**Small six-axis collaborative desk arm on a demonstration plate**

**Who it is for**
- A supplier to machine builders, who fit its joint drives into their own machines. It needs a working arm for trade fairs and customers' benches.
- The arm moves small parts between a low tray and a raised stand, by suction cup.
- A loose sample of every kind of joint drive in the arm lies on the plate, to be picked up.

**Targets**
- 100 units a year.
- Payload 0.5 kg.
- Reach at least 330 mm from the shoulder to the cup's lip; sweep about the base at least 270°.
- 90°/s at base, shoulder and elbow; 150°/s at the wrist.
- Returns to a spot within 0.5 mm.
- Runs eight-hour show days.
- Starts without a homing move.
- When power is cut, the arm does not drop.

**Limits**
- Stand with everything fixed to it: 400 x 400 mm at most.
- Complete unit: 9 kg at most, so one person can carry it.
- Indoors, dry, 10 to 35 °C.
- Visitors stand beside it without a fence; the contact limits of ISO/TS 15066 apply.

**Must fit**
- Bench: four M6 bolts from below, 300 x 250 mm apart.
- Buyer's controller: 24 V DC, 110 W at peak, and CAN, through one four-pin GX12 plug.
- Buyer's vacuum: 4 mm hose, 0.6 bar below the room's pressure.

**Cost**
- Works cost up to €7,000, with little money for tooling.

**Maker**
- A general engineering firm with machining, sheet-metal, welding, printing and assembly departments, and regular suppliers of castings, mouldings, extrusions, forgings, coatings, electronics and catalogue parts.

---

**What the stretched arm asks of the shoulder**

The worst static case is the arm stretched level with 0.5 kg at the cup. I take 157 mm for the upper arm, 157 for the forearm and 69 from wrist to cup lip, 383 mm in all. The load gives 0.5 x 9.81 x 0.383 = 1.9 N m. With estimated group masses (upper arm 0.92 kg, elbow 0.45, forearm 0.59, wrist 0.45, tool 0.07) the arm adds 4.6. The shoulder therefore holds about 6.5 N m. The elbow holds 2.6 and the wrist bend 0.4.

**One size of drive, or three**

Smaller drives at the wrist would lighten the shoulder. Halving the 0.45 kg wrist group saves 0.225 x 9.81 x 0.314 = 0.7 N m. It also brings a second set of housings, gears, motors and boards at 100 arms a year. On estimated masses the shoulder just manages without that, so every joint gets the same self-contained module, 47 mm across and 64 long. Six go in the arm and two stand on the plate as samples, so each module piece common to all is made 800 times a year.

There are two kinds. Red modules, at base, shoulder and elbow, have 100 to 1 gears and a brake. Blue ones, at the wrist, have 50 to 1 and no brake.

**Motor and gear**

A planetary gear is cheaper, but 10 arc minutes of backlash is 1.1 mm at 383 mm, twice the allowed error. I use bought size 11 strain wave sets. Their 40 mm circular spline leaves 3.5 mm a side inside 47.

- A frameless motor, 40 x 8, gives 0.1 N m at 2.7 A. At 70% efficiency, 100 to 1 gives 7 N m; 50 to 1 would give 3.5 and could not raise the stretched arm.
- Reaching speed in 0.25 s takes an estimated 1.4 N m more. That makes 7.9, against the gear's 11 N m peak.
- 90°/s means 1500 rpm at the motor. At 0.037 V s/rad that is 5.8 V of back-EMF on a 24 V supply.
- The wrist modules are rated at 2.3 N m, against 0.4 needed.

The output runs in one slim crossed roller bearing, 25 x 36 x 5. At the base the stretched arm tilts it with 2 x 6.5 / 0.0305 = 430 N and weighs another 34 N, against its 2.6 kN rating.

**Holding when the power goes**

Catalogue brakes are too thick for this body, so red modules have one built into the plate that carries the rear motor bearing. A 22 N spring gives 22 x 0.3 x (10.4 + 9.2 mm) = 0.13 N m, or 13 N m at the joint. The price is hand fitting: shims set the air gap to 0.13 to 0.17 mm in each red module. Under 17 V a comparator on each board shuts off the bridge and releases the brake's spring, whatever the firmware does.

**Knowing the angle at switch-on**

A magnet on a thin rod, screwed into the output and led through the hollow motor shaft, brings the joint's angle to the board under the cap. A second sensor reads the motor within one turn. One motor turn is 3.6° at a red joint, so the output reading may err by 1.8° each way. Every range stays at least 20° short of a full turn, so no two positions read alike.

**Where the links run**

The elbow's second drive reaches 32 mm behind the elbow axis, where an in-line upper arm would be. The upper arm therefore runs 71.5 mm to the side, and the forearm folds past it to 130° either way. The cost is joints carried from one side only.

At base, elbow and wrist two axes cross 32 mm from each output face, half a module's length. Three identical angle brackets make these corners. The last three axes meet in one point, which keeps the wrist's arithmetic simple. Forearm roll runs from −150° to +185°, so the wrist can turn over and reach the tray pockets beside the raised stand.

Upper arm and forearm are tubes, 47 outside and 41 inside, with 15 mm thick tongues that seat the modules' 39 mm noses. The pedestal is a 47 mm column with a 38 mm bore. Under 6.5 N m it tilts by 6500 x 99 / (69,000 x 137,000) rad, which is 0.03 mm at the cup.

**Made without dies**

A casting die at, say, €20,000 is €25 a housing over 800 in the first year, and every seat still needs machining. Housings, caps, flanges and pedestal are therefore turned from 6061-T6 bar and milled; angle brackets and tubes are milled from block. Turning asks for coaxial round seats, and most holes run along the axis. Baffles are laser-cut stainless steel, and the two fixtures are printed in resin.

The base plate is 8 mm aluminium, 2.6 kg; in steel it would weigh 7.7 kg and use up most of the 9 kg. A 5 mm phenolic facing covers it. Gears, motors, bearings, sensor magnets, connectors, cup and fitting are bought.

**Wires and hose**

Four wires, for 24 V and CAN, run from cap to cap, in loops outside the joints and through the upper arm's tube. Slip rings would allow endless turning, but the sweep doesn't need it. Each loop is about a fifth or more longer than its joint's range asks. The supply lead swings between two clips, so neither the base joint nor a tug on the controller's cable pulls on a plug in a cap. The hose runs through both tubes, with a tie in each, to an M5 port in the tool.

**Assembly and service**

Each module is built from nose to cap: output bearing and flange, gear, rotor, stator housing, bearing plate and brake, encoders, board, cap. The modules are screwed into the tubes and brackets from the nose side, and each next link onto the output with six M3 and a dowel. The arm then goes onto the plate. Screws and threaded rings let a module come apart down to its gear.

**Check against the brief**

- Payload 0.5 kg: not shown yet. The shoulder's 6.5 of 7 N m rests on estimated masses, so the links must be weighed and the stretched hold tested warm. The cup is 30 mm across. A 20 mm cup, with 11 N, would lift the load only plumb and gently; tilted or at full speed it would hold 0.25 kg, and a part flung off at speed could hit a visitor. By area the 30 mm cup holds 11 x (30/20)² = 25 N, against 22 N for 0.5 kg at the same margin. Parts need a 30 mm flat face, so the tray's pockets stand 33 mm apart.
- Reach: met at full stretch, 383 mm; with the cup plumb it works out to 314 mm, measured level from the shoulder's axis. If the buyer means the 330 mm that way, it is missed and the tubes must grow by 16 mm in all; he is still to be asked. Sweep: met, 300°.
- Speed: met by calculation, 90°/s and 150°/s, with 180°/s at tool roll.
- Return within 0.5 mm: to be tested.
- Show days: to be tested. The stretched hold is above the gear's 5 N m rating at 2000 rpm, though under its 8.9 N m average limit; the gear's life over such days is to be worked out.
- Start without homing: to be tested against the 1.8° margin.
- No drop: met by calculation at shoulder and elbow, 13 N m against 6.5 and 2.6. The wrist relies on gear friction: to be tested.
- Stand: met, 356 x 350 mm. The supply lead's loop hangs about 40 mm over one edge, which makes 390.
- Mass: met, 7.8 kg estimated.
- Power: 110 W estimated, or 4.6 A against a 4.5 A fuse, 5 A a pin and 4.7 A in the cap sockets. That is 2% over the fuse's rating, which a fuse carries through short peaks; the current over a show day's cycle is to be tested.
- Temperature: to be tested. A pad leads each bridge's heat into the cap. The cap openings are unsealed, which suits dry rooms only.
- Contact limits: missed near the joints. At full stretch the shoulder's 11 N m and 6.5 of weight press down with 46 N at the cup, but within 125 mm of its axis they pass the 140 N allowed on a hand. So do the elbow's 11 and 2.6 within 97 mm, the base's 11 within 79 and the wrist's 8 and 0.4 within 60, so the controller must limit current. The limit has to follow the arm's weight, its load and the gears' friction in each pose; it is still to be worked out, and the forces and contact pressures are to be measured. The model still allows the full 11 N m, and 8 at the wrist.
- Samples, bench bolts, plug and hose: met, with one red and one blue module, four M6 threads 300 x 250 mm apart, a four-pin GX12 socket and a 4 mm fitting.
- Cost: not costed. One module size, no dies and catalogue gears serve it, but the whole unit must be priced against €7,000 before release.

Two weak spots remain. The joints have no hard stops and depend on their sensors; stops at the ends of their ranges have yet to be designed. The last harness rubs over the forearm's rounded mouth as the wrist passes straight; it is a wearing part that unplugs at both ends, and a bending test must show how often to change it.

design.py (build123d, millimetres) builds the pieces and their assembly, and ends with product, the parts list, where each made piece names the folder of its shop programs. Its other words: bodies: what moves as one, the first standing still; joins: how the copies of a body hold; joints: a tree, each at 0 in the pose drawn; couples: gears, screws, belts and cables; cables: drawn only; order: each copy with the way it comes from, and how far; show: about six seconds of the product at work; yearly: how many are made in a year; spec: the ratings, loads, sizes and flows of such a product; drives: what moves each axis; tools: tool points with their payload. Part 1 of 2:

FILE: design.py
"""Six-axis desk arm built from one size of servo module, on its demonstration plate."""

import math
from functools import cache

from build123d import *


# ---- Arm
SHOULDER_Z = 144  # J2 over the table
UPPER_ARM = 157  # J2 to J3
FOREARM = 157  # J3 to J5
CROSS = 32  # from the point where two axes meet to each of their output faces
TURN, LEAN, ELBOW, ROLL, TOOL_TURN = 26.4, 36.8, 79.8, 1, 30
WRIST = 180 - LEAN - ELBOW

# ---- Servo module: z runs from the output face to the cap
BODY = 47  # body, cap, square flange, brackets and tubes
CORNER = 4.5
NOSE = 39
Z_NOSE, Z_FLANGE, Z_SPLIT, Z_BODY, Z_CAP, Z_TOP = 1, 16, 24, 27.5, 55, 64
PLAY = 0.04  # comes off the pilots between modules and links
FIT = 0.02  # and off the smaller ones that centre the gear and the motor shaft
LEAD_IN = 0.3
CORNER_SCREW = (19, 19)
CORNER_SINK = 1.8
MOUNT_SCREW = (20, 14)
MOUNT_SINK = 4
Z_BLANK = 31  # a blanked M3 hole in the side
CAP_SCREW_R, CAP_SINK = 21, 2
SOCKETS = [(8, 11), (8, -11)]
OPENING, LATCH_NOTCH, OPENING_R = (12, 5.6), (5, 2.4), 0.75  # round corners

# Output face: six M3, a pilot and a dowel
OUTPUT_D, OUTPUT_PCD, DOWEL_D, DOWEL_ANGLE, DOWEL_IN_LINK = 31, 20, 3, 30, 2.5
DOWEL_L, DOWEL_TIGHT, DOWEL_FREE = 6, DOWEL_D - 0.02, DOWEL_D + 0.02  # pressed into the output flange to the end of its reamed hole; free in the link
PILOT_D, PILOT_H = 10, 2
OUTPUT_WALL = 5  # of the link, under the screws' heads

# Output bearing, seal and gear
ROLLER_BORE, ROLLER_OD, ROLLER_W = 25, 36, 5
RING_THREAD, RING_BORE, RING_PINS, RING_PIN_D, RING_PIN_DEPTH = 37, 31.3, 34, 1.2, 1
Z_ROLLER = 3.5
Z_LIP = Z_ROLLER + ROLLER_W
SEAL_BORE, SEAL_CORD, Z_SEAL, SEAL_GROOVE = 29.6, 1, 1.2, 1.3
LOCK_D, LOCK_T, LOCK_PINS, LOCK_RELIEF = 29.5, 2.2, 27.2, (24.3, 1.1)  # a ring, M25 x 0.5, draws the inner ring against the flange's shoulder
# Size 11 strain wave cup set, with its standard mating sizes: spline 40 h6 with 8 x M2.5 on 35; cup bore 6 H6 with 6 x M3 on 12 and two pins on 15.2; hub bore 5 H7
SPLINE_OD, SPLINE_W, SPLINE_PCD, GEAR_L, CUP_L, GEAR_PD = 40, 5, 35, 25.8, 14.5, 27.94
CUP_BOSS, CUP_BOSS_T, CUP_BORE, CUP_PCD, CUP_WALL = 17.8, 2, 6, 12, 0.335
PIN_D, PIN_L, PIN_PCD, PIN_IN_FLANGE, CUP_LAND = 2, 5, 15.2, 3.2, 18.6  # the pins, m6 in H7, are shut in by the clamp
HUB_D, HUB_L, OLDHAM_D, SHAFT_D, SET_FROM_END = 11, 16, 17, 5, 3
Z_CUP = 11
Z_CLAMP = Z_CUP + CUP_BOSS_T
Z_HUB = Z_CUP + GEAR_L
Z_SPLINE = Z_CUP + CUP_L
Z_BAFFLE = Z_SPLINE + SPLINE_W
Z_SET = Z_HUB - SET_FROM_END
BAFFLE_T, BAFFLE_BORE, BAFFLE_RING_BORE = 0.3, 12, 29.5
COLLAR_D, Z_COLLAR = 42.5, Z_SPLINE + 2
CLAMP_D, CLAMP_T = 17.5, 4

# Motor and shaft. The rear bearing locates the shaft both ways and takes the gear's 20 N of thrust; the front one floats
STATOR_OD, STATOR_BORE, STACK, END_TURNS, ROTOR_BORE, ROTOR_L, AIR_GAP = 40, 25.5, 8, 3.6, 17, 9, 0.4
Z_ROTOR = Z_HUB + 0.5
Z_STACK = Z_ROTOR + (ROTOR_L - STACK) / 2
FRONT_BEARING, REAR_BEARING = (4, 7, 2.5), (5, 11, 5)  # bore, outside, width
Z_FRONT = Z_CLAMP + CLAMP_T - FRONT_BEARING[2] - 0.1  # the heads of the cup's screws keep it in its seat
Z_REAR = 43.7
Z_SLEEVE = Z_REAR + REAR_BEARING[2]
Z_WALL, WALL_BORE, Z_LEDGE, LEDGE_D = 50, 30, 53.5, 38.5  # the housing's rear wall
Z_LAND, LAND_D = 56, 45
PLATE_D, PLATE_T, PLATE_R, POST_H, POST_GAP, POST_CUTTER = 38, 1.3, 17, 4.2, 69, 10  # three posts carry the board; the cutter's path between them in degrees
PLATE_ANGLES, BOARD_ANGLES = (90, 270), (0, 120, 240)
Z_RIM = Z_LEDGE + PLATE_T
NOTCH_X, NOTCH_W, NOTCH_R = (-18.6, -10), 13, 2.5  # the leads pass wall and plate here
SHAFT_BORE, FLAT_DEPTH, SET_FLAT, Z_TIP, TIP_THREAD = 2.5, 0.3, 5, 54.8, 3.5
KEY_AF, KEY_DEPTH = 3.02, 2.5  # socket for an ISO 2936 key of 3, which holds the shaft through the nut's hollow forked driver, so that the gear takes none of its torque

# Spring-applied brake. No catalogue brake is flat enough, so it is built into the bearing plate, whose floor is one of its two faces. It is drawn released.
# 22 N x 0.3 x (10.4 + 9.2 mm) = 0.13 N m. The coil gives 275 ampere turns (225 warm), where 145 draw the armature in over its gap; a quarter of the voltage holds it.
# The disc is faced and the armature ground; with the turned depths they stray by 0.13. Shims under the pot's ears, in steps of 0.02, set the gap to 0.13 to 0.17, read as the lug's stroke.
# The warm coil pulls in over 0.25 (27 N), so the disc may wear 0.08; then shims come out
Z_FLOOR, FLOOR_RELIEF, LINING_D, LINING_T, BRAKE_GAP = 49, 17, 24.4, 1.5, 0.15
BOWL_D, Z_BOWL, ARMATURE_BORE, ARMATURE_T, ARMATURE_PLAY, LUG_END = 28, 50.2, 10.4, 1, 0.4, -15.5  # the armature's lug stands in the leads' notch
Z_POLE = Z_FLOOR + LINING_T + BRAKE_GAP + ARMATURE_T
EAR_W, EAR_T, EAR_R, EAR_ROOT = 6, 0.7, 3, 28.6
SHIM_BORE, SHIM_D, SHIM_T = 2.1, 4, 0.2  # the pack at its mean; in modules without a brake it is the screw's washer
Z_EAR = Z_RIM + SHIM_T
COIL_GROOVE, COIL_DEPTH, COIL_SLOT, COIL_SLOT_X = (18, 25), 3, 3, -10.3
SPRING_SEAT, SPRING_H, BRAKE_BORE, BRAKE_RECESS = 14, 2.2, 10, (13.5, 1)
SQUARE, SQUARE_D, SQUARE_PLAY, SQUARE_R, Z_NUT = 7.5, 9.6, 0.1, 0.75, 52.3  # the brake's hub
KEYED_BORE = (SHAFT_D - 2 * FLAT_DEPTH + 0.05, SHAFT_D + 0.05, 1)
# Angle, height and width of the shaft's flats: two for the set screws, two for the brake's hub
FLATS = [*[(angle, Z_SET, SET_FLAT) for angle in (0, -90)], *[(angle, Z_SLEEVE - 0.2 + 5, 10) for angle in (0, 180)]]

# Encoders and board. The motor's is a nonius disc with poles 1.28 wide, whose field has died away 2 mm from its tracks;
# the output's is a solid magnet on the axis: 75 mT at its own sensor, and 3 mT at the nearer track, which is read differentially
CODE_BORE, CODE_D, CODE_T, Z_CODE, CODE_R = 10, 29, 1.5, 56.2, 11.2  # its sensor lies 0.4 over it, between the tracks
NUT_D, NUT_FLANGE, NUT_RECESS, NUT_SLOT = 8.5, (12.5, 1), 7, (1.5, 1)
MAGNET_D, MAGNET_H, Z_MAGNET = 4, 1, 56.4
HOLDER_D, HOLDER_FLOOR, HOLDER_SLOT = 6, 1.3, (1, 0.6)
ROD_D, ROD_HOLE, ROD_THREAD, Z_ROD = 2, 2.05, 6, 7.4
GUIDE_D, GUIDE_SEAT, GUIDE_L, Z_GUIDE = 3, 3.05, 2, Z_TIP - 5  # centres the rod in the shaft, under the key's socket
BOARD_D, BOARD_FLATS, BOARD_T, BOARD_NOTCH_X, BOARD_NOTCH_R = 42, 36, 1, -15, 1
Z_BOARD = Z_RIM + POST_H
POCKET_D, POCKET_FLATS, POCKET_R, LID = 43.5, 37, 3, 1.2
PLUG_TOP, WIRE_PITCH = 66.5, 2
SOCKET_FOOT = (6.8, 2.7)  # width and height of a bus socket's foot, which the lid holds down
MOTOR_PLUG, BRAKE_PLUG = (-3, 3, 2, 1.2), (3.9, 2, 1.2, 0.8)  # y, ways, pitch and wire
MOUTH_X, SHROUD_L, SHROUD_H, SHROUD_WALL, PLUG_OUT = -13.4, 4, 2.3, 0.3, 0.5  # their sockets face the notch
BRIDGE_AT, PAD = (-5, MOTOR_PLUG[0]), (6, 4, 2.5)  # the pad leads the bridge's heat into the cap, squeezed by a quarter

# ---- Links
SEAT_T, SEAT_LEAD = Z_FLANGE - Z_NOSE, 0.5  # every plate that a nose passes through
LEG_T, HEEL_R = 8, 6
TUBE_BORE = 41
UPPER_OFFSET = Z_FLANGE + CROSS + BODY / 2  # the upper arm's tube runs beside the other links
UPPER_GAP, FORE_GAP = 26, 44.5  # from a joint's axis to the tube's end
FLARE_R, FLARE_RUN = 30, 34  # the tube flares into its tongue
SCALLOP_R, SCALLOP_PAST = 25, 0.2  # and is rounded off on the open side
LAND_R, LAND_AT, LAND_FROM = 14, 10.9, 12  # cuts the scallop's feather edge back to a land of 0.7
MOUTH_R, MOUTH_EDGE, MOUTH_RUN = 2, 1, 21  # the forearm's end is rounded inside and chamfered outside, where the last harness and the hose slide over it
THROAT_R, KNUCKLE_R = 6, 8
WINDOW, WINDOW_R = (8.5, 13), 1.5  # round corners
WINDOW_EDGE = 0.7  # the hose bears on this chamfer
TIE_X, TIE_W, TIE_T, TIE_ANGLE = 49.5, 2.5, 1, 58
UPPER_TIE_X, FORE_TIE_X, TIE_HOLE, TIE_PITCH = UPPER_ARM / 2, 30, 3, 5.5  # in each tube the hose is tied to the far wall, through two holes
MARK, MARK_L = 0.25, 6  # the engraved zero marks: depth, and length on a tube
FOOT_D, FOOT_T, FOOT_PCD, ROOT_R, PEDESTAL_BORE, PEDESTAL_MARK = 102, 10, 88, 13, 38, 51
TOOL_D, TOOL_T, STEM, STEM_D, STEM_END, PORT_Z = 41, 3, 10, 13.5, 17, 11.3
BARB_D, BARB_NECK, BARB_L, NECK_L, AIR_BORE = 7, 5.5, 5.5, 3, 2.5

# ---- Supply lead: a P-clip holds it on the shoulder and one on the plate, where it ends in a panel socket
CLIP_D, CLIP_W, CLIP_T, CLIP_BEND, CLIP_HOLE, CLIP_SCREW, CLIP_END = 6, 10, 1.2, 1, 4.4, 11, 16  # the last two count from the lead's axis
CLIP_H, CLIP_LEGS = CLIP_D / 2 + CLIP_T, 2 * CLIP_T + 0.2
WASHER, SPACER = (4.3, 9, 0.8), (4.3, 8, 15)  # bore, outside, length
CLIP_SEAT = Plane(origin=(-BODY / 2, 26, 11), x_dir=(0, 1, 0), z_dir=(-1, 0, 0))  # on the angle bracket's side
INLET_X, INLET_Y, INLET_Z, CLIP_X = 86.5, -140, 15, 18.5
INLET_T, INLET_BEND, INLET_W, INLET_H, INLET_FOOT, INLET_R, INLET_SCREWS = 2, 2, 22, 26, 37, 3, [(-30.5, 0), (-18.5, 0)]  # the socket's bracket, from its outer corner
# GX12 panel socket with four pins, and its standard hole
GX_HOLE, GX_THREAD, GX_FRONT, GX_BACK, GX_BORE, GX_FLANGE, GX_NUT, GX_KEY = 12.2, 12, 9.5, 6.5, 9.6, (15, 2), (14, 2), (2.2, 1.2)
GX_PCD, GX_PIN, GX_PIN_L, GX_CUP = 5.4, 1, 17.5, 3.5

# ---- Plate, fixtures and samples
PLATE, PLATE_X, BASE_T, FACING_T = 350, -86.5, 8, 5
DECK = BASE_T + FACING_T
EDGE_PITCH, EDGE_COUNT = 35, 10
BENCH_PITCH, BENCH_D = (300, 250), 6  # four M6 under the facing, to bolt the plate to its bench from below
FIXTURE_X, FIXTURE_W, LUG, LUG_H, LUG_R, M5_SINK = -208.5, 80, 13, 10, 4.5, 5.2
TRAY_Y, TRAY_L, TRAY_H, NEST_PITCH, NEST_DEPTH, NEST_DS, NEST_SHIFT = -44.5, 160, 15, 33, 8, (7, 10, 4), -4  # parts with 30 mm faces stand side by side
BLOCK_Y, BLOCK_L, BLOCK_H, BLOCK_WALL = 102.5, 53, 104, 4
RED_SAMPLE, BLUE_SAMPLE = (30.5, 108, 10), (-58.5, 111, 0)  # x, y, turn

SPLINE_TAP, CAP_TAP, PORT_TAP = (2.5, 6, 7.5), (1.6, 5, 6), (5, 5, 7)  # thread, its depth, depth drilled
CUP_TAP, OUTPUT_TAP, ROD_TAP, CLIP_TAP = (3, 6.8, 7.6), (3, 6, 7), (2, 5.2, 6.2), (4, 8, 10)
CLEAR = {1.6: 1.8, 2: 2.4, 2.5: 2.9, 3: 3.4, 4: 4.5, 5: 5.5}  # clearance holes
SINK = {1.6: 3.3, 2.5: 4.8, 3: 6, 5: 9}  # counterbores
CONE = {3: 6.72}  # countersinks for ISO 10642
PITCH = {1.6: 0.35, 2: 0.4, 2.5: 0.45, 3: 0.5, 4: 0.7, 5: 0.8, 6: 1}
FINE = 0.5  # pitch of the two rings and of the shaft's tip
UP, DOWN = (Align.CENTER, Align.CENTER, Align.MIN), (Align.CENTER, Align.CENTER, Align.MAX)


def polar(r, angles):
    return [(r * math.cos(math.radians(a)), r * math.sin(math.radians(a))) for a in angles]


def pinwheel(x, y):
    return [(x, y), (-y, x), (-x, -y), (y, -x)]


def lug_places(length, middle):
    """Each lug's root on the fixture's wall, and the way it points."""
    x, y = (FIXTURE_W - LUG) / 2, (length - LUG) / 2
    sides = [(s * FIXTURE_W / 2, t, 90 - 90 * s) for s in (1, -1) for t in ((-y, 0, y) if middle else (-y, y))]
    return sides + [(t, s * length / 2, 90 * s) for s in (1, -1) for t in (-x, x)]


def lug_holes(length, middle):
    return [(x + dx, y + dy) for x, y, a in lug_places(length, middle) for dx, dy in polar(LUG / 2, [a])]


SIX = range(0, 360, 60)
OUTPUT_HOLES = polar(OUTPUT_PCD / 2, SIX)
DOWEL_AT = polar(OUTPUT_PCD / 2, [DOWEL_ANGLE])
CUP_HOLES, PIN_HOLES = polar(CUP_PCD / 2, range(15, 360, 60)), polar(PIN_PCD / 2, (105, 285))
SPLINE_HOLES = polar(SPLINE_PCD / 2, [22.5 + 45 * k for k in range(8)])
CORNER_HOLES, MOUNT_HOLES = pinwheel(*CORNER_SCREW), pinwheel(*MOUNT_SCREW)
CAP_HOLES = polar(CAP_SCREW_R, (90, 270))
PLATE_HOLES, BOARD_HOLES = (polar(PLATE_R, a) for a in (PLATE_ANGLES, BOARD_ANGLES))
RING_HOLES, LOCK_HOLES = (polar(d / 2, (0, 180)) for d in (RING_PINS, LOCK_PINS))
FOOT_HOLES = polar(FOOT_PCD / 2, range(0, 360, 45))
EDGE_HOLES = [(PLATE_X + (k - (EDGE_COUNT - 1) / 2) * EDGE_PITCH, s * (PLATE - EDGE_PITCH) / 2) for s in (-1, 1) for k in range(EDGE_COUNT)]
FIXTURE_HOLES = [(FIXTURE_X + x, y0 + y) for y0, holes in ((TRAY_Y, lug_holes(TRAY_L, True)), (BLOCK_Y, lug_holes(BLOCK_L, False))) for x, y in holes]
INLET_HOLES, CLIP_HOLES = [(INLET_X + x, INLET_Y + y) for x, y in INLET_SCREWS], [(CLIP_X, INLET_Y - CLIP_SCREW)]
GX_PINS = polar(GX_PCD / 2, (135, 225, 45, 315))
DECK_HOLES = EDGE_HOLES + FIXTURE_HOLES + FOOT_HOLES + INLET_HOLES
BENCH_HOLES = [(PLATE_X + s * BENCH_PITCH[0] / 2, t * BENCH_PITCH[1] / 2) for s in (-1, 1) for t in (-1, 1)]

# ---- Turned outlines: (diameter, z) or (diameter, z, chamfer), with z rising
C = LEAD_IN
GEAR_HOUSING_NOSE = [(NOSE - PLAY, Z_NOSE, C), (NOSE - PLAY, Z_FLANGE)]
GEAR_HOUSING_COLLAR = [(COLLAR_D - PLAY, Z_SPLIT), (COLLAR_D - PLAY, Z_COLLAR, C)]
Z_THREAD = Z_ROLLER + 0.3  # the ring clamps the bearing before it bottoms
GEAR_HOUSING_FRONT = [(RING_THREAD, Z_NOSE), (RING_THREAD, Z_THREAD), (RING_THREAD - FINE, Z_THREAD), (ROLLER_OD, Z_THREAD + 0.4), (ROLLER_OD, Z_LIP),
                      (31.5, Z_LIP), (31.5, Z_CUP + 0.5), (30, Z_CUP + 0.5)]
GEAR_HOUSING_BACK = [(30, Z_SPLINE, C), (SPLINE_OD, Z_SPLINE), (SPLINE_OD, Z_COLLAR, C)]
MOTOR_HOUSING_OUT = [(BODY, Z_BODY), (BODY, Z_CAP), (LAND_D - PLAY, Z_CAP), (LAND_D - PLAY, Z_LAND, 0.2)]
MOTOR_HOUSING_FRONT = [(COLLAR_D, Z_SPLIT, C), (COLLAR_D, Z_COLLAR + 0.3), (40.6, Z_COLLAR + 0.3), (40.6, Z_STACK - 1), (STATOR_OD + 0.05, Z_STACK - 0.3),
                       (STATOR_OD + 0.05, Z_STACK + STACK), (38.4, Z_STACK + STACK), (38.4, Z_WALL), (WALL_BORE, Z_WALL)]
MOTOR_HOUSING_BACK = [(WALL_BORE, Z_LEDGE, C), (LEDGE_D, Z_LEDGE), (LEDGE_D, Z_LAND)]
CAP_OUT = [(BODY, Z_CAP), (BODY, Z_TOP, C)]
CAP_IN = [(LAND_D, Z_CAP, 0.2), (LAND_D, Z_LAND), (LEDGE_D, Z_LAND), (LEDGE_D, Z_LAND + 2), (0, Z_LAND + 2)]  # the step clears the bearing plate's screws
FLANGE_RIM = [(OUTPUT_D, 0, C), (OUTPUT_D, Z_SEAL), (SEAL_BORE, Z_SEAL), (SEAL_BORE, Z_SEAL + SEAL_GROOVE), (OUTPUT_D, Z_SEAL + SEAL_GROOVE)]
Z_LOCK, Z_RELIEF = Z_LIP + LOCK_T, Z_LIP + 0.2 - LOCK_RELIEF[1]
FLANGE_BACK = [(OUTPUT_D, Z_ROLLER - 0.3, 0.2), (29.5, Z_ROLLER - 0.3), (29.5, Z_ROLLER), (ROLLER_BORE - 0.01, Z_ROLLER), (ROLLER_BORE - 0.01, Z_LOCK, C),
               (CUP_LAND, Z_LOCK), (CUP_LAND, Z_CUP), (CUP_BORE - FIT, Z_CUP), (CUP_BORE - FIT, Z_CUP + 0.9, C)]
FLANGE_RECESS = [(PILOT_D, 0, C), (PILOT_D, PILOT_H + 0.3), (0, PILOT_H + 0.3)]
RING_OUT, RING_IN = [(RING_THREAD, Z_NOSE), (RING_THREAD, Z_ROLLER)], [(RING_BORE, Z_NOSE, C), (RING_BORE, Z_ROLLER)]
LOCK_OUT, LOCK_IN = [(LOCK_D, Z_LIP), (LOCK_D, Z_LOCK)], [(ROLLER_BORE, Z_LIP), (ROLLER_BORE, Z_LOCK)]
CLAMP_OUT = [(CUP_BORE - FIT, Z_CLAMP - 0.9, C), (CUP_BORE - FIT, Z_CLAMP), (CLAMP_D, Z_CLAMP, C), (CLAMP_D, Z_CLAMP + CLAMP_T)]
CLAMP_IN = [(4, Z_CLAMP - 0.9), (4, Z_FRONT - 0.5), (6, Z_FRONT - 0.5), (6, Z_FRONT), (FRONT_BEARING[1], Z_FRONT), (FRONT_BEARING[1], Z_CLAMP + CLAMP_T, 0.2)]
Z_STEP = Z_FRONT + FRONT_BEARING[2] + 0.6
SHAFT_FRONT = [(FRONT_BEARING[0] - 0.01, Z_FRONT, C), (FRONT_BEARING[0] - 0.01, Z_STEP), (SHAFT_D - 0.01, Z_STEP + 1), (SHAFT_D - 0.01, Z_HUB), (19, Z_HUB)]
SHAFT_BACK = [(19, Z_ROTOR), (ROTOR_BORE - 0.03, Z_ROTOR), (ROTOR_BORE - 0.03, Z_REAR - 1.2, C), (6.5, Z_REAR - 1.2), (6.5, Z_REAR), (REAR_BEARING[0], Z_REAR), (REAR_BEARING[0], Z_TIP, 0.2)]
SHAFT_IN = [(SHAFT_BORE, Z_FRONT), (SHAFT_BORE, Z_GUIDE), (GUIDE_SEAT, Z_GUIDE), (GUIDE_SEAT, Z_TIP)]
DISH_OUT = [(14, Z_REAR - 0.7, C), (14, Z_FLOOR - 2), (27, Z_FLOOR - 2), (27, Z_BOWL - 1.6), (WALL_BORE - FIT, Z_BOWL - 0.1), (WALL_BORE - FIT, Z_LEDGE), (PLATE_D, Z_LEDGE), (PLATE_D, Z_BOARD)]
DISH_IN = [(9.5, Z_REAR - 0.7), (9.5, Z_REAR), (REAR_BEARING[1] + FIT, Z_REAR), (REAR_BEARING[1] + FIT, Z_SLEEVE, C), (FLOOR_RELIEF, Z_SLEEVE), (FLOOR_RELIEF, Z_FLOOR),
           (LINING_D + 0.6, Z_FLOOR), (LINING_D + 0.6, Z_BOWL), (BOWL_D, Z_BOWL), (BOWL_D, Z_RIM, C), (CODE_D + 1.2, Z_RIM), (CODE_D + 1.2, Z_BOARD)]
Z_BACK = Z_EAR + EAR_T
BRAKE_OUT = [(BOWL_D - PLAY, Z_POLE, 0.2), (BOWL_D - PLAY, Z_EAR), (PLATE_D, Z_EAR), (PLATE_D, Z_BACK)]
BRAKE_FRONT = [(SPRING_SEAT, Z_POLE, C), (SPRING_SEAT, Z_POLE + SPRING_H), (BRAKE_BORE, Z_POLE + SPRING_H)]
BRAKE_BACK = [(BRAKE_BORE, Z_BACK - BRAKE_RECESS[1]), (BRAKE_RECESS[0], Z_BACK - BRAKE_RECESS[1]), (BRAKE_RECESS[0], Z_BACK)]
BRAKE_HUB_OUT = [(6.8, Z_SLEEVE), (6.8, Z_FLOOR), (SQUARE_D, Z_FLOOR), (SQUARE_D, Z_NUT, 0.8)]
NUT_OUT = [(NUT_D, Z_NUT, C), (NUT_D, Z_CODE - NUT_FLANGE[1]), (NUT_FLANGE[0], Z_CODE - NUT_FLANGE[1]), (NUT_FLANGE[0], Z_CODE), (CODE_BORE - FIT, Z_CODE), (CODE_BORE - FIT, Z_CODE + CODE_T, C)]
NUT_IN = [(SHAFT_D, Z_NUT), (SHAFT_D, Z_TIP), (NUT_RECESS, Z_TIP), (NUT_RECESS, Z_CODE + CODE_T)]
HOLDER_OUT = [(HOLDER_D, Z_MAGNET - HOLDER_FLOOR), (HOLDER_D, Z_MAGNET + MAGNET_H)]
HOLDER_IN = [(ROD_HOLE, Z_MAGNET - HOLDER_FLOOR), (ROD_HOLE, Z_MAGNET), (MAGNET_D + 0.05, Z_MAGNET), (MAGNET_D + 0.05, Z_MAGNET + MAGNET_H)]
PEDESTAL_H = SHOULDER_Z - CROSS - DECK
PEDESTAL_IN = [(PEDESTAL_BORE, 0), (PEDESTAL_BORE, PEDESTAL_H - OUTPUT_WALL), (0, PEDESTAL_H - OUTPUT_WALL)]
PILOT = [(PILOT_D - PLAY, 0), (PILOT_D - PLAY, PILOT_H, C)]
PEDESTAL_OUT = [(FOOT_D, 0), (FOOT_D, FOOT_T, 0.5), (BODY, FOOT_T), (BODY, PEDESTAL_H, C)]
TOOL_STEM = [(BARB_D - 1.5, -STEM_END - BARB_L), (BARB_D, -STEM_END - NECK_L - 0.5), (BARB_D, -STEM_END - NECK_L), (BARB_NECK, -STEM_END - NECK_L), (BARB_NECK, -STEM_END),
             (STEM_D, -STEM_END), (STEM_D, -TOOL_T), (TOOL_D, -TOOL_T, C)]
TOOL_FACE = [(TOOL_D, 0, C), *PILOT]


def outline(points):
    """A closed outline of (diameter, z[, chamfer]) as (radius, z), with its chamfers cut."""
    flat = [Vector(p[0] / 2, p[1]) for p in points]
    out = []
    for k, p in enumerate(points):
        ways = [(flat[j % len(flat)] - flat[k]).normalized() * p[2] for j in (k - 1, k + 1)] if len(p) > 2 else [Vector()]
        out += [((flat[k] + w).X, (flat[k] + w).Y) for w in ways]
    return out


def section(outside, inside=None):
    """Half section of a turned piece; without an inside it is solid."""
    inside = inside or [(0, outside[0][1]), (0, outside[-1][1])]
    with BuildSketch(Plane.XZ) as sketch:
        with BuildLine():
            Polyline(outline(outside + inside[::-1]), close=True)
        make_face()
    return sketch.sketch


def ring_section(bore, outside, z0, z1, edge=0.0):
    c = (edge,) if edge else ()
    return section([(outside, z0, *c), (outside, z1, *c)], [(bore, z0, *c), (bore, z1, *c)] if bore else None)


def holes(places, z, d, depth, point=False):
    """Holes in the piece being built, from the face at z: downward, or upward if depth is negative."""
    tip = math.copysign(0.3 * d, depth) * point
    tool = Solid.revolve(section(sorted([(d, z), (d, z - depth)], key=lambda p: p[1]), sorted([(0, z), (0, z - depth - tip)], key=lambda p: p[1])).face(), 360, Axis.Z)
    with Locations(*places):
        add(tool, mode=Mode.SUBTRACT)


def tapped(places, z, d, depth, drilled):
    """Blind tapped holes in the piece being built."""
    holes(places, z, d, depth)
    holes(places, z, d - PITCH[d], drilled, point=True)


def dowel_holes(places, z, d, depth):
    """Blind reamed holes in the piece being built; the pin stops where the reamer ends."""
    holes(places, z, d, depth)
    holes(places, z, round(d - 0.2, 1), depth + math.copysign(0.6, depth), point=True)


def lead_notch(z, outer):
    """The room for the leads beside the brake, from z upward and from x = outer inward."""
    with BuildPart(mode=Mode.PRIVATE) as room:
        with BuildSketch(Plane.XY.offset(z)):
            with Locations((outer, 0)):
                RectangleRounded(NOTCH_X[1] - outer, NOTCH_W, NOTCH_R, align=(Align.MIN, Align.CENTER))
        extrude(amount=Z_BOARD - z)
    return room.part


def mark(start, end, outward):
    """An engraved zero mark in the piece being built."""
    run = Vector(end) - Vector(start)
    plane = Plane(origin=start, x_dir=outward, z_dir=run)
    vee = Face(Wire.make_polygon([plane.from_local_coords(p) for p in ((-MARK, 0), (MARK, 2 * MARK), (MARK, -2 * MARK))]))
    add(Solid.extrude(vee, run), mode=Mode.SUBTRACT)


@cache
def module_seat():
    """The room that a link leaves for a module's nose and its four mounting screws."""
    with BuildPart() as seat:
        revolve(section([(NOSE + 2 * SEAT_LEAD, Z_NOSE), (NOSE, Z_NOSE + SEAT_LEAD), (NOSE, Z_FLANGE - SEAT_LEAD), (NOSE + 2 * SEAT_LEAD, Z_FLANGE)]))
        with Locations(*[(x, y, Z_NOSE) for x, y in MOUNT_HOLES]):
            Cylinder(CLEAR[2.5] / 2, SEAT_T, align=UP)
            Cylinder(SINK[2.5] / 2, MOUNT_SINK, align=UP)
    return seat.part


@cache
def output_holes(wall):
    """Six screw holes and the dowel's hole through a link's wall, which lies under z = 0."""
    with BuildPart() as room:
        with Locations(*OUTPUT_HOLES):
            Cylinder(CLEAR[3] / 2, wall, align=DOWN)
        if wall > OUTPUT_WALL:
            with Locations(*[(x, y, -OUTPUT_WALL) for x, y in OUTPUT_HOLES]):
                Cylinder(SINK[3] / 2, wall - OUTPUT_WALL, align=DOWN)
        with Locations(*DOWEL_AT):
            Cylinder(DOWEL_FREE / 2, wall, align=DOWN)
    return room.part


@cache
def pilot():
    with BuildPart() as boss:
        revolve(section(PILOT))
    return boss.part


# ---- Made pieces of the module, most in the module's coordinates, the flat ones and the encoder rod from z = 0

def make_gear_housing():
    with BuildPart() as part:
        with BuildSketch(Plane.XY.offset(Z_FLANGE)):
            RectangleRounded(BODY, BODY, CORNER)
            Circle(NOSE / 2 - 1, mode=Mode.SUBTRACT)
        extrude(amount=Z_SPLIT - Z_FLANGE)
        revolve(section(GEAR_HOUSING_NOSE + [(NOSE - PLAY, Z_SPLIT)] + GEAR_HOUSING_COLLAR, GEAR_HOUSING_FRONT + GEAR_HOUSING_BACK))
        holes(CORNER_HOLES, Z_SPLIT, 3, Z_SPLIT - Z_FLANGE)
        holes(MOUNT_HOLES, Z_SPLIT, 2.5, Z_SPLIT - Z_FLANGE)
        tapped(SPLINE_HOLES, Z_SPLINE, *SPLINE_TAP)
    return part.part


def make_motor_housing():
    with BuildPart() as part:
        with BuildSketch(Plane.XY.offset(Z_SPLIT)):
            RectangleRounded(BODY, BODY, CORNER)
            Circle(BODY / 2 - 1, mode=Mode.SUBTRACT)
        extrude(amount=Z_BODY - Z_SPLIT)
        revolve(section([(BODY - 1, Z_SPLIT), (BODY - 1, Z_BODY)] + MOTOR_HOUSING_OUT, MOTOR_HOUSING_FRONT + MOTOR_HOUSING_BACK))
        holes(CORNER_HOLES, Z_BODY, CLEAR[3], Z_BODY - Z_SPLIT)
        holes(CORNER_HOLES, Z_BODY, SINK[3], CORNER_SINK)
        holes(PLATE_HOLES + BOARD_HOLES, Z_LEDGE, 2, Z_LEDGE - Z_WALL)
        add(lead_notch(Z_WALL, NOTCH_X[0]), mode=Mode.SUBTRACT)
        tapped(CAP_HOLES, Z_LAND, *CAP_TAP)
        with Locations(Location((0, BODY / 2, Z_BLANK), (-90, 0, 0))):
            Cylinder(1.5, 4, align=DOWN, mode=Mode.SUBTRACT)
    return part.part


def make_cap():
    with BuildPart() as part:
        revolve(section(CAP_OUT, CAP_IN + [(0, Z_TOP)]))
        with BuildSketch(Plane.XY.offset(Z_LAND)) as pocket:  # room for the board
            Circle(POCKET_D / 2)
            Rectangle(BODY, POCKET_FLATS, mode=Mode.INTERSECT)
            fillet(pocket.vertices().filter_by(lambda v: abs(v.Y) > 1), POCKET_R)
        extrude(amount=Z_TOP - LID - Z_LAND, mode=Mode.SUBTRACT)
        with BuildSketch(Plane.XY.offset(Z_TOP)):
            with Locations(*SOCKETS):
                RectangleRounded(*OPENING, OPENING_R)
                with Locations((0, -OPENING[1] / 2)):
                    RectangleRounded(LATCH_NOTCH[0], 2 * LATCH_NOTCH[1], OPENING_R)
        extrude(amount=-LID, mode=Mode.SUBTRACT)
        holes(CAP_HOLES, Z_TOP, CLEAR[1.6], Z_TOP - Z_LAND)
        holes(CAP_HOLES, Z_TOP, SINK[1.6], CAP_SINK)
    return part.part


def make_output_flange():
    top = FLANGE_BACK[-1][1]
    with BuildPart() as part:
        revolve(section(FLANGE_RIM + FLANGE_BACK, FLANGE_RECESS + [(0, top)]))
        revolve(ring_section(LOCK_RELIEF[0], OUTPUT_D, Z_RELIEF, Z_RELIEF + LOCK_RELIEF[1]), mode=Mode.SUBTRACT)
        tapped([(0, 0)], top, *ROD_TAP)
        tapped(CUP_HOLES, Z_CUP, *CUP_TAP)
        dowel_holes(PIN_HOLES, Z_CUP, PIN_D, PIN_IN_FLANGE)
        tapped(OUTPUT_HOLES, 0, OUTPUT_TAP[0], -OUTPUT_TAP[1], -OUTPUT_TAP[2])
        dowel_holes(DOWEL_AT, 0, DOWEL_TIGHT, DOWEL_IN_LINK - DOWEL_L)
    return part.part


def make_bearing_ring():
    with BuildPart() as part:
        revolve(section(RING_OUT, RING_IN))
        holes(RING_HOLES, Z_NOSE, RING_PIN_D, -RING_PIN_DEPTH, point=True)  # for a pin spanner
    return part.part


def make_lock_ring():
    with BuildPart() as part:
        revolve(section(LOCK_OUT, LOCK_IN))
        holes(LOCK_HOLES, Z_LOCK, RING_PIN_D, RING_PIN_DEPTH, point=True)  # for a pin spanner
    return part.part


def make_flexspline_clamp():
    with BuildPart() as part:
        revolve(section(CLAMP_OUT, CLAMP_IN))
        holes(CUP_HOLES, Z_CLAMP + CLAMP_T, CLEAR[3], CLAMP_T)
    return part.part


def spline_shim(bore):
    with BuildPart() as part:
        Cylinder(SPLINE_OD / 2, BAFFLE_T, align=UP)
        holes([(0, 0)], BAFFLE_T, bore, BAFFLE_T)
        holes(SPLINE_HOLES, BAFFLE_T, CLEAR[2.5], BAFFLE_T)
    return part.part


def make_grease_baffle():
    return spline_shim(BAFFLE_BORE)


def make_baffle_ring():
    """Holds the baffle off the cup's rim."""
    return spline_shim(BAFFLE_RING_BORE)


def make_motor_shaft():
    with BuildPart() as part:
        revolve(section(SHAFT_FRONT + SHAFT_BACK, SHAFT_IN))
        for angle, z, width in FLATS:
            with Locations(Rot(0, 0, angle) * Pos(SHAFT_D / 2 - FLAT_DEPTH, 0, z)):
                Box(1, SHAFT_D, width, align=(Align.MIN, Align.CENTER, Align.CENTER), mode=Mode.SUBTRACT)
        with BuildSketch(Plane.XY.offset(Z_TIP)):  # the key's socket; its flats lie behind the shaft's
            RegularPolygon(KEY_AF / 2, 6, major_radius=False, rotation=30)
        extrude(amount=-KEY_DEPTH, mode=Mode.SUBTRACT)
    return part.part


def make_encoder_rod():
    """Goes in last, through the shaft, and is screwed into the output flange to a depth gauge."""
    with BuildPart() as part:
        revolve(section([(ROD_D, 0, C), (ROD_D, Z_MAGNET - Z_ROD, 0.1)]))
    return part.part


def driver_slot(z, width, depth):
    """A slot for a forked driver, across the top of the piece being built."""
    with Locations((0, 0, z)):
        Box(BODY, width, depth, align=DOWN, mode=Mode.SUBTRACT)


def make_magnet_holder():
    with BuildPart() as part:
        revolve(section(HOLDER_OUT, HOLDER_IN))
        driver_slot(Z_MAGNET + MAGNET_H, *HOLDER_SLOT)
    return part.part


def make_encoder_nut():
    """Carries the code disc, and clamps the brake's hub and the rear bearing against the shaft's shoulder."""
    with BuildPart() as part:
        revolve(section(NUT_OUT, NUT_IN))
        driver_slot(Z_CODE + CODE_T, *NUT_SLOT)
    return part.part


def make_bearing_plate():
    with BuildPart() as part:
        revolve(section(DISH_OUT, DISH_IN))
        with BuildSketch(Plane.XY.offset(Z_RIM)):  # leaves the board's posts
            for angle in BOARD_ANGLES:
                SlotArc(Edge.make_circle(PLATE_R, start_angle=angle + 60 - POST_GAP / 2, end_angle=angle + 60 + POST_GAP / 2), POST_CUTTER)
        extrude(amount=POST_H, mode=Mode.SUBTRACT)
        add(lead_notch(Z_BOWL, -BODY / 2), mode=Mode.SUBTRACT)
        holes(PLATE_HOLES + BOARD_HOLES, Z_BOARD, CLEAR[2], Z_BOARD - Z_LEDGE)
    return part.part


def make_brake_hub():
    """In modules without a brake it is only the bearing's sleeve."""
    with BuildPart() as part:
        revolve(section(BRAKE_HUB_OUT))
        with BuildSketch(Plane.XY.offset(Z_SLEEVE)):
            Rectangle(SQUARE, SQUARE)
            RectangleRounded(*KEYED_BORE, mode=Mode.SUBTRACT)
        extrude(amount=Z_NUT - Z_SLEEVE, mode=Mode.INTERSECT)
    return part.part


def make_brake_disc():
    with BuildPart() as part:
        with BuildSketch():
            Circle(LINING_D / 2)
            RectangleRounded(SQUARE + SQUARE_PLAY, SQUARE + SQUARE_PLAY, SQUARE_R, mode=Mode.SUBTRACT)
        extrude(amount=LINING_T)
    return part.part


def make_brake_armature():
    with BuildPart() as part:
        with BuildSketch():
            Circle((BOWL_D - ARMATURE_PLAY) / 2)
            Rectangle(-LUG_END, NOTCH_W - ARMATURE_PLAY, align=(Align.MAX, Align.CENTER))
            Circle(ARMATURE_BORE / 2, mode=Mode.SUBTRACT)
        extrude(amount=ARMATURE_T)
    return part.part


def make_brake_body():
    """The magnet's pot; its two ears lie on the shims, under the bearing plate's screws."""
    with BuildPart() as part:
        revolve(section(BRAKE_OUT, BRAKE_FRONT + BRAKE_BACK))
        with BuildSketch(Plane.XY.offset(Z_POLE)) as ears:
            Circle(EAR_ROOT / 2)
            Rectangle(EAR_W, BODY)
            fillet(ears.vertices().filter_by(lambda v: 1 < abs(v.Y) < PLATE_R), EAR_R)
        extrude(amount=Z_BACK - Z_POLE, mode=Mode.INTERSECT)
        revolve(ring_section(*COIL_GROOVE, Z_POLE, Z_POLE + COIL_DEPTH), mode=Mode.SUBTRACT)
        with Locations((COIL_SLOT_X, BRAKE_PLUG[0], Z_POLE)):  # the coil's leads leave here
            Box(BOWL_D / 2, COIL_SLOT, COIL_DEPTH, align=(Align.MAX, Align.CENTER, Align.MIN), mode=Mode.SUBTRACT)
        holes(PLATE_HOLES, Z_BACK, CLEAR[2], EAR_T)
    return part.part


def make_drive_board():
    with BuildPart() as part:
        with BuildSketch():
            Circle(BOARD_D / 2)
            Rectangle(BODY, BOARD_FLATS, mode=Mode.INTERSECT)
            with Locations((BOARD_NOTCH_X, 0)):
                RectangleRounded(BOARD_D, NOTCH_W, BOARD_NOTCH_R, align=(Align.MAX, Align.CENTER), mode=Mode.SUBTRACT)
        extrude(amount=BOARD_T)
        holes(BOARD_HOLES, BOARD_T, 2.2, BOARD_T)
    return part.part


# ---- Links

LEG = Plane(origin=(0, CROSS, CROSS), x_dir=(1, 0, 0), z_dir=(0, 1, 0))  # where the joint before drives a bracket
FORE_L = FOREARM - CROSS
FORE_ROOT = Plane(origin=(0, 0, 0), x_dir=(0, 0, 1), z_dir=(-1, 0, 0))
FORE_SEAT = Plane(origin=(FORE_L, -CROSS, 0), x_dir=(1, 0, 0), z_dir=(0, -1, 0))
SHOULDER_SEAT = Plane(origin=(0, CROSS - UPPER_OFFSET, 0), x_dir=(1, 0, 0), z_dir=(0, 1, 0))
ELBOW_SEAT = Plane(origin=(UPPER_ARM, CROSS - UPPER_OFFSET, 0), x_dir=(0, 0, 1), z_dir=(0, 1, 0))


def make_angle_bracket():
    """Carries one module by its flange, and is driven by the one before at right angles to it."""
    half = BODY / 2
    with BuildPart() as part:
        with BuildSketch(Plane.XY.offset(Z_NOSE)) as plate:
            with Locations((0, -half)):
                Rectangle(BODY, half + CROSS, align=(Align.CENTER, Align.MIN))
            fillet(plate.vertices().group_by(Axis.Y)[0], CORNER)
        extrude(amount=SEAT_T)
        with BuildSketch(LEG):
            with BuildLine():
                Polyline((half, 0), (half, CROSS - Z_NOSE), (-half, CROSS - Z_NOSE), (-half, 0))
                ThreePointArc((-half, 0), (0, -half), (half, 0))
            make_face()
        extrude(amount=-LEG_T)
        fillet(part.edges().filter_by(Axis.X).group_by(Axis.Z)[0].sort_by(Axis.Y)[-1], HEEL_R)
        add(module_seat(), mode=Mode.SUBTRACT)
        with Locations(LEG.location):
            add(pilot())
            add(output_holes(LEG_T), mode=Mode.SUBTRACT)
        with Locations(CLIP_SEAT.location):
            tapped([(0, 0)], 0, *CLIP_TAP)  # for the supply lead's clip
        mark((half, 0, Z_NOSE), (half, 0, Z_FLANGE), (1, 0, 0))
        mark((0, -half, Z_NOSE), (0, -half, Z_FLANGE), (0, -1, 0))
    return part.part


def tube_end(gap, inner, length, throat):
    """A tube along -x that flares into a tongue. The joint's axis is y; the tongue's inner face is at y = -inner."""
    r, outer, start = BODY / 2, inner + SEAT_T, -gap - FLARE_RUN
    top = r + SCALLOP_PAST
    with BuildPart() as part:
        with BuildSketch(Plane.XZ):  # the flare, on the tongue's side only
            with BuildLine():
                Polyline((start + FLARE_R, r + FLARE_R), (start + FLARE_R, 2 * BODY), (BODY, 2 * BODY), (BODY, 0), (start, 0), (start, r))
                RadiusArc((start, r), (start + FLARE_R, r + FLARE_R), -FLARE_R)
            make_face()
        revolve(axis=Axis.X, revolution_arc=180)
        with BuildSketch(Plane.XZ) as tongue:
            with Locations((r, 0)):
                Rectangle(r - start, BODY, align=(Align.MAX, Align.CENTER))
            fillet(tongue.vertices().group_by(Axis.X)[-1], CORNER)
        extrude(amount=outer, mode=Mode.INTERSECT)
        with BuildSketch(Plane.YZ.offset(-length)):
            Circle(r)
        extrude(amount=length - gap + 1)
        with BuildSketch() as opening:  # the room for the joint, and the scallop
            with BuildLine():
                Polyline((-gap - SCALLOP_R, top), (BODY, top), (BODY, -inner), (-gap, -inner), (-gap, top - SCALLOP_R))
                RadiusArc((-gap, top - SCALLOP_R), (-gap - SCALLOP_R, top), -SCALLOP_R)
            make_face()
            if throat:
                fillet(opening.vertices().sort_by_distance((-gap, -inner))[0], throat)
        extrude(amount=BODY, both=True, mode=Mode.SUBTRACT)
        with BuildSketch(Plane.XZ.offset(-LAND_FROM)):
            with Locations((LAND_AT + LAND_R - gap - SCALLOP_R, 0)):
                Circle(LAND_R)
        extrude(amount=-r, mode=Mode.SUBTRACT)
    return part.part


def tie_holes(x):
    """Two holes for the hose's tie in the tube being built, on its tongue's side."""
    with Locations(*[Location((x, 0, s * TIE_PITCH / 2), (90, 0, 0)) for s in (1, -1)]):
        Cylinder(TIE_HOLE / 2, BODY, align=UP, mode=Mode.SUBTRACT)


def make_upper_arm():
    end = tube_end(UPPER_GAP, BODY / 2, UPPER_ARM / 2, 0)
    with BuildPart() as part:
        add(mirror(end, Plane.YZ, mode=Mode.PRIVATE))
        with Locations((UPPER_ARM, 0, 0)):
            add(end)
        with BuildSketch(Plane.YZ):
            Circle(TUBE_BORE / 2)
        extrude(amount=UPPER_ARM, mode=Mode.SUBTRACT)
        with Locations(SHOULDER_SEAT.location, ELBOW_SEAT.location):
            add(module_seat(), mode=Mode.SUBTRACT)
        tie_holes(UPPER_TIE_X)
        for x, way in ((-BODY / 2, -1), (UPPER_ARM + BODY / 2, 1)):
            mark((x, -BODY / 2 - SEAT_T, 0), (x, -BODY / 2, 0), (way, 0, 0))
    return part.part


def make_forearm():
    wall = FORE_L - FORE_GAP
    with BuildPart() as part:
        with Locations((FORE_L, 0, 0)):
            add(tube_end(FORE_GAP, CROSS + Z_NOSE, FORE_L, THROAT_R))
        fillet(part.faces().sort_by(Axis.Y)[0].edges().filter_by(lambda e: e.center().X < wall), KNUCKLE_R)  # rounds the tongue's back into the flare
        with BuildSketch(Plane.YZ.offset(OUTPUT_WALL)):
            Circle(TUBE_BORE / 2)
        extrude(amount=wall, mode=Mode.SUBTRACT)
        with BuildSketch(), Locations((wall - MOUTH_R, TUBE_BORE / 2 + MOUTH_R)):  # rounds the bore's mouth
            Rectangle(MOUTH_R, 2 * MOUTH_R, align=(Align.MIN, Align.MAX))
            Circle(MOUTH_R, mode=Mode.SUBTRACT)
        revolve(axis=Axis.X, mode=Mode.SUBTRACT)
        with BuildSketch(Plane.XZ.offset(-BODY / 4)):
            with Locations(*[(wall, s * BODY / 2) for s in (1, -1)]):
                RegularPolygon(MOUTH_EDGE, 4)
        extrude(amount=BODY / 4 + MOUTH_RUN, mode=Mode.SUBTRACT)
        with BuildSketch(Plane.XZ):  # the hose enters here
            with Locations((OUTPUT_WALL + WINDOW[0] / 2, 0)):
                RectangleRounded(*WINDOW, WINDOW_R)
        extrude(amount=-BODY, mode=Mode.SUBTRACT)
        chamfer(part.edges(Select.LAST).filter_by(lambda e: abs(math.hypot((e @ 0.5).Y, (e @ 0.5).Z) - BODY / 2) < 0.01 and 0 < e.center().X < FORE_TIE_X and e.center().Y > 0), WINDOW_EDGE)
        tie_holes(FORE_TIE_X)
        with Locations(FORE_SEAT.location):
            add(module_seat(), mode=Mode.SUBTRACT)
        with Locations(FORE_ROOT.location):
            add(pilot())
            add(output_holes(OUTPUT_WALL), mode=Mode.SUBTRACT)
        mark((0, BODY / 2, 0), (MARK_L, BODY / 2, 0), (0, 1, 0))
    return part.part


def make_pedestal():
    r = BODY / 2
    with BuildPart() as part:
        revolve(section(PEDESTAL_OUT, PEDESTAL_IN + [(0, PEDESTAL_H)]))  # hollow
        fillet(part.edges().filter_by(lambda e: e.geom_type == GeomType.CIRCLE and abs(e.radius - r) < 0.01).sort_by(Axis.Z)[0], ROOT_R)
        holes(FOOT_HOLES, FOOT_T, CLEAR[5], FOOT_T)
        holes(FOOT_HOLES, FOOT_T, SINK[5], M5_SINK)
        with Locations((0, 0, PEDESTAL_H)):
            add(pilot())
            add(output_holes(OUTPUT_WALL), mode=Mode.SUBTRACT)
        mark((0, -FOOT_D / 2, 0), (0, -FOOT_D / 2, FOOT_T), (0, -1, 0))
        (x, y), = polar(r, [-90 - PEDESTAL_MARK])
        mark((x, y, PEDESTAL_H - MARK_L), (x, y, PEDESTAL_H), (x, y, 0))
    return part.part


def make_tool_flange():
    """Disc and cup stem in one; the vacuum passes from the port in the side down through the barb."""
    with BuildPart() as part:
        revolve(section(TOOL_STEM + TOOL_FACE))
        with BuildSketch(Plane.XY.offset(-STEM_END)):
            Circle(STEM_D)
            Rectangle(STEM, STEM, mode=Mode.SUBTRACT)
        extrude(amount=STEM_END - TOOL_T, mode=Mode.SUBTRACT)
        with Locations(*[Location((x, y, -TOOL_T), (180, 0, 0)) for x, y in OUTPUT_HOLES]):
            CounterSinkHole(CLEAR[3] / 2, CONE[3] / 2, TOOL_T, 90)
        holes(DOWEL_AT, 0, DOWEL_FREE, TOOL_T)
        holes([(0, 0)], -STEM_END - BARB_L, AIR_BORE, PORT_Z - STEM_END - BARB_L, point=True)
        with Locations(Location((-STEM / 2, 0, -PORT_Z), (0, -90, 0))):
            tapped([(0, 0)], 0, *PORT_TAP)  # M5 pneumatic port
        mark((0, TOOL_D / 2, -TOOL_T), (0, TOOL_D / 2, 0), (0, 1, 0))
    return part.part


# ---- Plate and fixtures

def make_base_plate():
    with BuildPart() as part:
        with Locations((PLATE_X, 0, 0)):
            Box(PLATE, PLATE, BASE_T, align=UP)
        holes(DECK_HOLES, BASE_T, 5, BASE_T)
        holes(CLIP_HOLES, BASE_T, 4, BASE_T)
        holes(BENCH_HOLES, BASE_T, BENCH_D, BASE_T)
    return part.part

def make_plate_facing():
    with BuildPart() as part:
        with Locations((PLATE_X, 0, 0)):
            Box(PLATE, PLATE, FACING_T, align=UP)
        holes(DECK_HOLES, FACING_T, CLEAR[5], FACING_T)
        holes(CLIP_HOLES, FACING_T, CLEAR[4], FACING_T)
    return part.part


def make_inlet_bracket():
    """Holds the supply's socket at the plate's edge."""
    with BuildPart() as part:
        with BuildSketch(Plane.XZ) as side:
            Rectangle(INLET_FOOT, INLET_T, align=(Align.MAX, Align.MIN))
            Rectangle(INLET_T, INLET_H, align=(Align.MAX, Align.MIN))
            fillet(side.vertices().sort_by_distance((0, 0))[0], INLET_BEND + INLET_T)
            fillet(side.vertices().sort_by_distance((-INLET_T, INLET_T))[0], INLET_BEND)
        extrude(amount=INLET_W / 2, both=True)
        fillet(part.edges().filter_by(Axis.Z).group_by(Axis.X)[0] + part.edges().filter_by(Axis.X).group_by(Axis.Z)[-1], INLET_R)
        holes(INLET_SCREWS, INLET_T, CLEAR[5], INLET_T)
        with Locations(Location((0, 0, INLET_Z), (0, 90, 0))):
            Hole(GX_HOLE / 2, INLET_T)
    return part.part


@cache
def lug():
    with BuildPart() as part:
        with BuildSketch(Plane.XZ):
            with BuildLine():
                Polyline((0, LUG_H + LUG_R), (0, 0), (LUG, 0), (LUG, LUG_H), (LUG_R, LUG_H))
                RadiusArc((LUG_R, LUG_H), (0, LUG_H + LUG_R), LUG_R)
            make_face()
        extrude(amount=LUG / 2, both=True)
        holes([(LUG / 2, 0)], LUG_H, CLEAR[5], LUG_H)
        holes([(LUG / 2, 0)], LUG_H + LUG_R, SINK[5], M5_SINK + LUG_R)
    return part.part


def make_flat_fixture():
    with BuildPart() as part:
        Box(FIXTURE_W, TRAY_L, TRAY_H, align=UP)
        with Locations(*[Location((x, y, 0), (0, 0, a)) for x, y, a in lug_places(TRAY_L, True)]):
            add(lug())
        for column, d in enumerate(NEST_DS):
            holes([((column - 1) * NEST_PITCH, NEST_SHIFT + (row - 2) * NEST_PITCH) for row in range(5)], TRAY_H, d, NEST_DEPTH)
        with Locations(Location((20, -TRAY_L / 2, 12), (90, 0, 0))):
            Hole(1.5, 5)
    return part.part


def make_upright_fixture():
    with BuildPart() as part:
        Box(FIXTURE_W, BLOCK_L, BLOCK_H, align=UP)
        fillet(part.edges().group_by(Axis.Z)[-1], 1.5)
        Box(FIXTURE_W - 2 * BLOCK_WALL, BLOCK_L - 2 * BLOCK_WALL, BLOCK_H - BLOCK_WALL, align=UP, mode=Mode.SUBTRACT)  # open below
        with Locations(*[Location((x, y, 0), (0, 0, a)) for x, y, a in lug_places(BLOCK_L, False)]):
            add(lug())
        holes([(18, 9), (-13, -14)], BLOCK_H, 8, BLOCK_WALL - 1.5)
        for x, z, d in ((5, 88, 9), (-23, 78, 9), (18, 66, 5)):
            with Locations(Location((x, -BLOCK_L / 2, z), (90, 0, 0))):
                Hole(d / 2, BLOCK_WALL - 1.5)
        with Locations(Location((FIXTURE_W / 2, -11, 40), (0, 90, 0))):
            Hole(4, BLOCK_WALL - 1.5)
    return part.part


# ---- Bought pieces

def hex_socket(across, z, depth):
    add(Solid.extrude(Face(Wire.make_polygon([(x, y, z) for x, y in polar(across / 3 ** 0.5, SIX)])), (0, 0, -depth)), mode=Mode.SUBTRACT)


def make_cap_screw(d, length):
    head, key = {1.6: (3, 1.5), 2: (3.8, 1.5), 2.5: (4.5, 2), 3: (5.5, 2.5), 4: (7, 3), 5: (8.5, 4)}[d]
    with BuildPart() as part:
        revolve(section([(d, -length, 0.12 * d), (d, 0), (head, 0), (head, d, 0.1 * d)]))
        hex_socket(key, d, 0.55 * d)
    return part.part


def make_button_screw(d, length):
    head, high, key = {2.5: (4.7, 1.4, 1.5), 3: (5.7, 1.65, 2)}[d]
    with BuildPart() as part:
        revolve(section([(d, -length, 0.12 * d), (d, 0), (head, 0), (head, 0.2 * high), (0.8 * head, 0.7 * high), (0.5 * head, high)]))
        hex_socket(key, high, 0.6 * high)
    return part.part


def make_countersunk_screw(d, length):
    with BuildPart() as part:
        revolve(section([(d, -length, 0.1 * d), (d, -0.62 * d), (2.24 * d, 0)]))
        hex_socket(0.65 * d, 0, 0.4 * d)
    return part.part


def make_set_screw(d, length):
    with BuildPart() as part:
        revolve(section([(d, -length, 0.12 * d), (d, 0)]))
        hex_socket(d / 2, 0, 0.39 * length)
    return part.part


def make_ring(bore, outside, width, edge=0.0):
    """Code disc, bush, coil, wave spring, shim, washer, spacer and, with no bore, dowels and the magnet."""
    with BuildPart() as part:
        revolve(ring_section(bore, outside, 0, width, edge))
    return part.part


def make_inner_ring(bore, outside, width):
    return make_ring(bore, bore + 0.32 * (outside - bore), width, 0.15)


def make_outer_ring(bore, outside, width):
    return make_ring(bore + 0.32 * (outside - bore) + 0.2, outside, width, 0.15)


def make_roller_ring(outer):
    p, c = (ROLLER_BORE + ROLLER_OD) / 2, ROLLER_W / 2
    with BuildPart() as part:
        if outer:
            revolve(section([(ROLLER_OD, 0, 0.2), (ROLLER_OD, ROLLER_W, 0.2)], [(p + 0.5, 0), (p + 0.5, c - 1.4), (p + 3.3, c), (p + 0.5, c + 1.4), (p + 0.5, ROLLER_W)]))
        else:
            revolve(section([(p - 0.5, 0), (p - 0.5, c - 1.4), (p + 0.3, c - 1.4), (p + 3.1, c), (p + 0.3, c + 1.4), (p - 0.5, c + 1.4), (p - 0.5, ROLLER_W)],
                            [(ROLLER_BORE, 0, 0.2), (ROLLER_BORE, ROLLER_W, 0.2)]))
    return part.part


def make_output_seal():
    with BuildPart() as part:
        Torus((SEAL_BORE + SEAL_CORD) / 2, SEAL_CORD / 2)
    return part.part


def make_circular_spline():
    with BuildPart() as part:
        revolve(section([(SPLINE_OD, Z_SPLINE, 0.4), (SPLINE_OD, Z_BAFFLE, 0.4)], [(1.002 * GEAR_PD, Z_SPLINE), (1.002 * GEAR_PD, Z_BAFFLE)]))
        holes(SPLINE_HOLES, Z_BAFFLE, CLEAR[2.5], SPLINE_W)
    return part.part


def make_flexspline():
    d, t = 0.993 * GEAR_PD, CUP_WALL
    with BuildPart() as part:
        revolve(section([(CUP_BOSS, Z_CUP), (CUP_BOSS, Z_CUP + t), (d - 8 * t, Z_CUP + t), (d - t, Z_CUP + 4.5 * t), (d - t, Z_SPLINE - t), (d, Z_SPLINE), (d, Z_BAFFLE),
                         (d - 3 * t, Z_BAFFLE), (d - 3 * t, Z_CUP + 5 * t), (d - 9 * t, Z_CUP + 2 * t), (CUP_BOSS, Z_CUP + 2 * t), (CUP_BOSS, Z_CLAMP)],
                        [(CUP_BORE, Z_CUP, 0.2), (CUP_BORE, Z_CLAMP, 0.2)]))
        holes(CUP_HOLES, Z_CLAMP, CLEAR[3], CUP_BOSS_T)
        holes(PIN_HOLES, Z_CLAMP, PIN_D + 0.01, CUP_BOSS_T)
    return part.part


SET_SCREWS = [Rot(0, 0, a) * Pos(SHAFT_D / 2 - FLAT_DEPTH, 0, Z_SET) * Rot(0, 90, 0) for a in (0, -90)]  # at their tips


def make_wave_generator():
    race, top, end = 0.82 * GEAR_PD, Z_BAFFLE - 0.3, Z_HUB - HUB_L
    with BuildPart() as part:
        revolve(section([(OLDHAM_D, end, C), (OLDHAM_D, end + 2), (OLDHAM_D - 1, end + 2), (OLDHAM_D - 1, end + 2.3), (OLDHAM_D, end + 2.3), (OLDHAM_D, Z_SPLINE), (0.95 * GEAR_PD, Z_SPLINE, C),
                         (0.95 * GEAR_PD, top), (race + 1.6, top), (race + 1.6, top - 2), (race - 1.6, top - 2), (race - 1.6, top), (HUB_D, top), (HUB_D, Z_HUB)],
                        [(SHAFT_D, end), (SHAFT_D, Z_HUB, C)]))
        with Locations(*SET_SCREWS):
            Cylinder(1.5, HUB_D / 2, align=UP, mode=Mode.SUBTRACT)
    return part.part


def make_stator_stack():
    with BuildPart() as part:
        revolve(ring_section(STATOR_BORE, STATOR_OD, Z_STACK, Z_STACK + STACK, 0.2))
        with Locations((0, 0, Z_STACK)), PolarLocations(STATOR_BORE / 2, 12):
            Box(2.4, 1.2, STACK, align=UP, mode=Mode.SUBTRACT)  # slot mouths
    return part.part


def make_stator_windings():
    with BuildPart() as part:
        for z in (Z_STACK - END_TURNS, Z_STACK + STACK):
            revolve(ring_section(STATOR_BORE + 2.6, STATOR_OD - 3, z, z + END_TURNS, 0.3 * END_TURNS))
        for z in (Z_STACK - END_TURNS, Z_STACK + STACK + END_TURNS):
            with Locations((0, 0, z)), PolarLocations(STATOR_OD / 2 - 4, 12, 15):
                Box(7, 0.8, 1.5 * END_TURNS, mode=Mode.SUBTRACT)  # between the coils
    return part.part


def make_motor_rotor():
    d = STATOR_BORE - 2 * AIR_GAP
    with BuildPart() as part:
        revolve(ring_section(ROTOR_BORE, d, Z_ROTOR, Z_ROTOR + ROTOR_L, 0.2))
        with Locations((0, 0, Z_ROTOR)), PolarLocations(d / 2, 14):
            Box(4.2, 0.5, ROTOR_L, align=UP, mode=Mode.SUBTRACT)  # between the magnets
    return part.part


def plug_outline(ways, pitch, inset):
    """The section of a lead's socket, or so far inside it; one cut corner keys it."""
    y, z0, z1 = (ways * pitch + 1.4) / 2 - inset, inset, SHROUD_H - inset
    return Face(Wire.make_polygon([(0, *p) for p in ((-y, z0), (y, z0), (y, z1 - 0.5), (y - 0.5, z1), (-y, z1))]))


def make_lead_socket(ways, pitch):
    """x runs from the mouth inward."""
    with BuildPart() as part:
        extrude(plug_outline(ways, pitch, 0), SHROUD_L, (1, 0, 0))
        extrude(plug_outline(ways, pitch, SHROUD_WALL), SHROUD_L - 0.6, (1, 0, 0), mode=Mode.SUBTRACT)
    return part.part
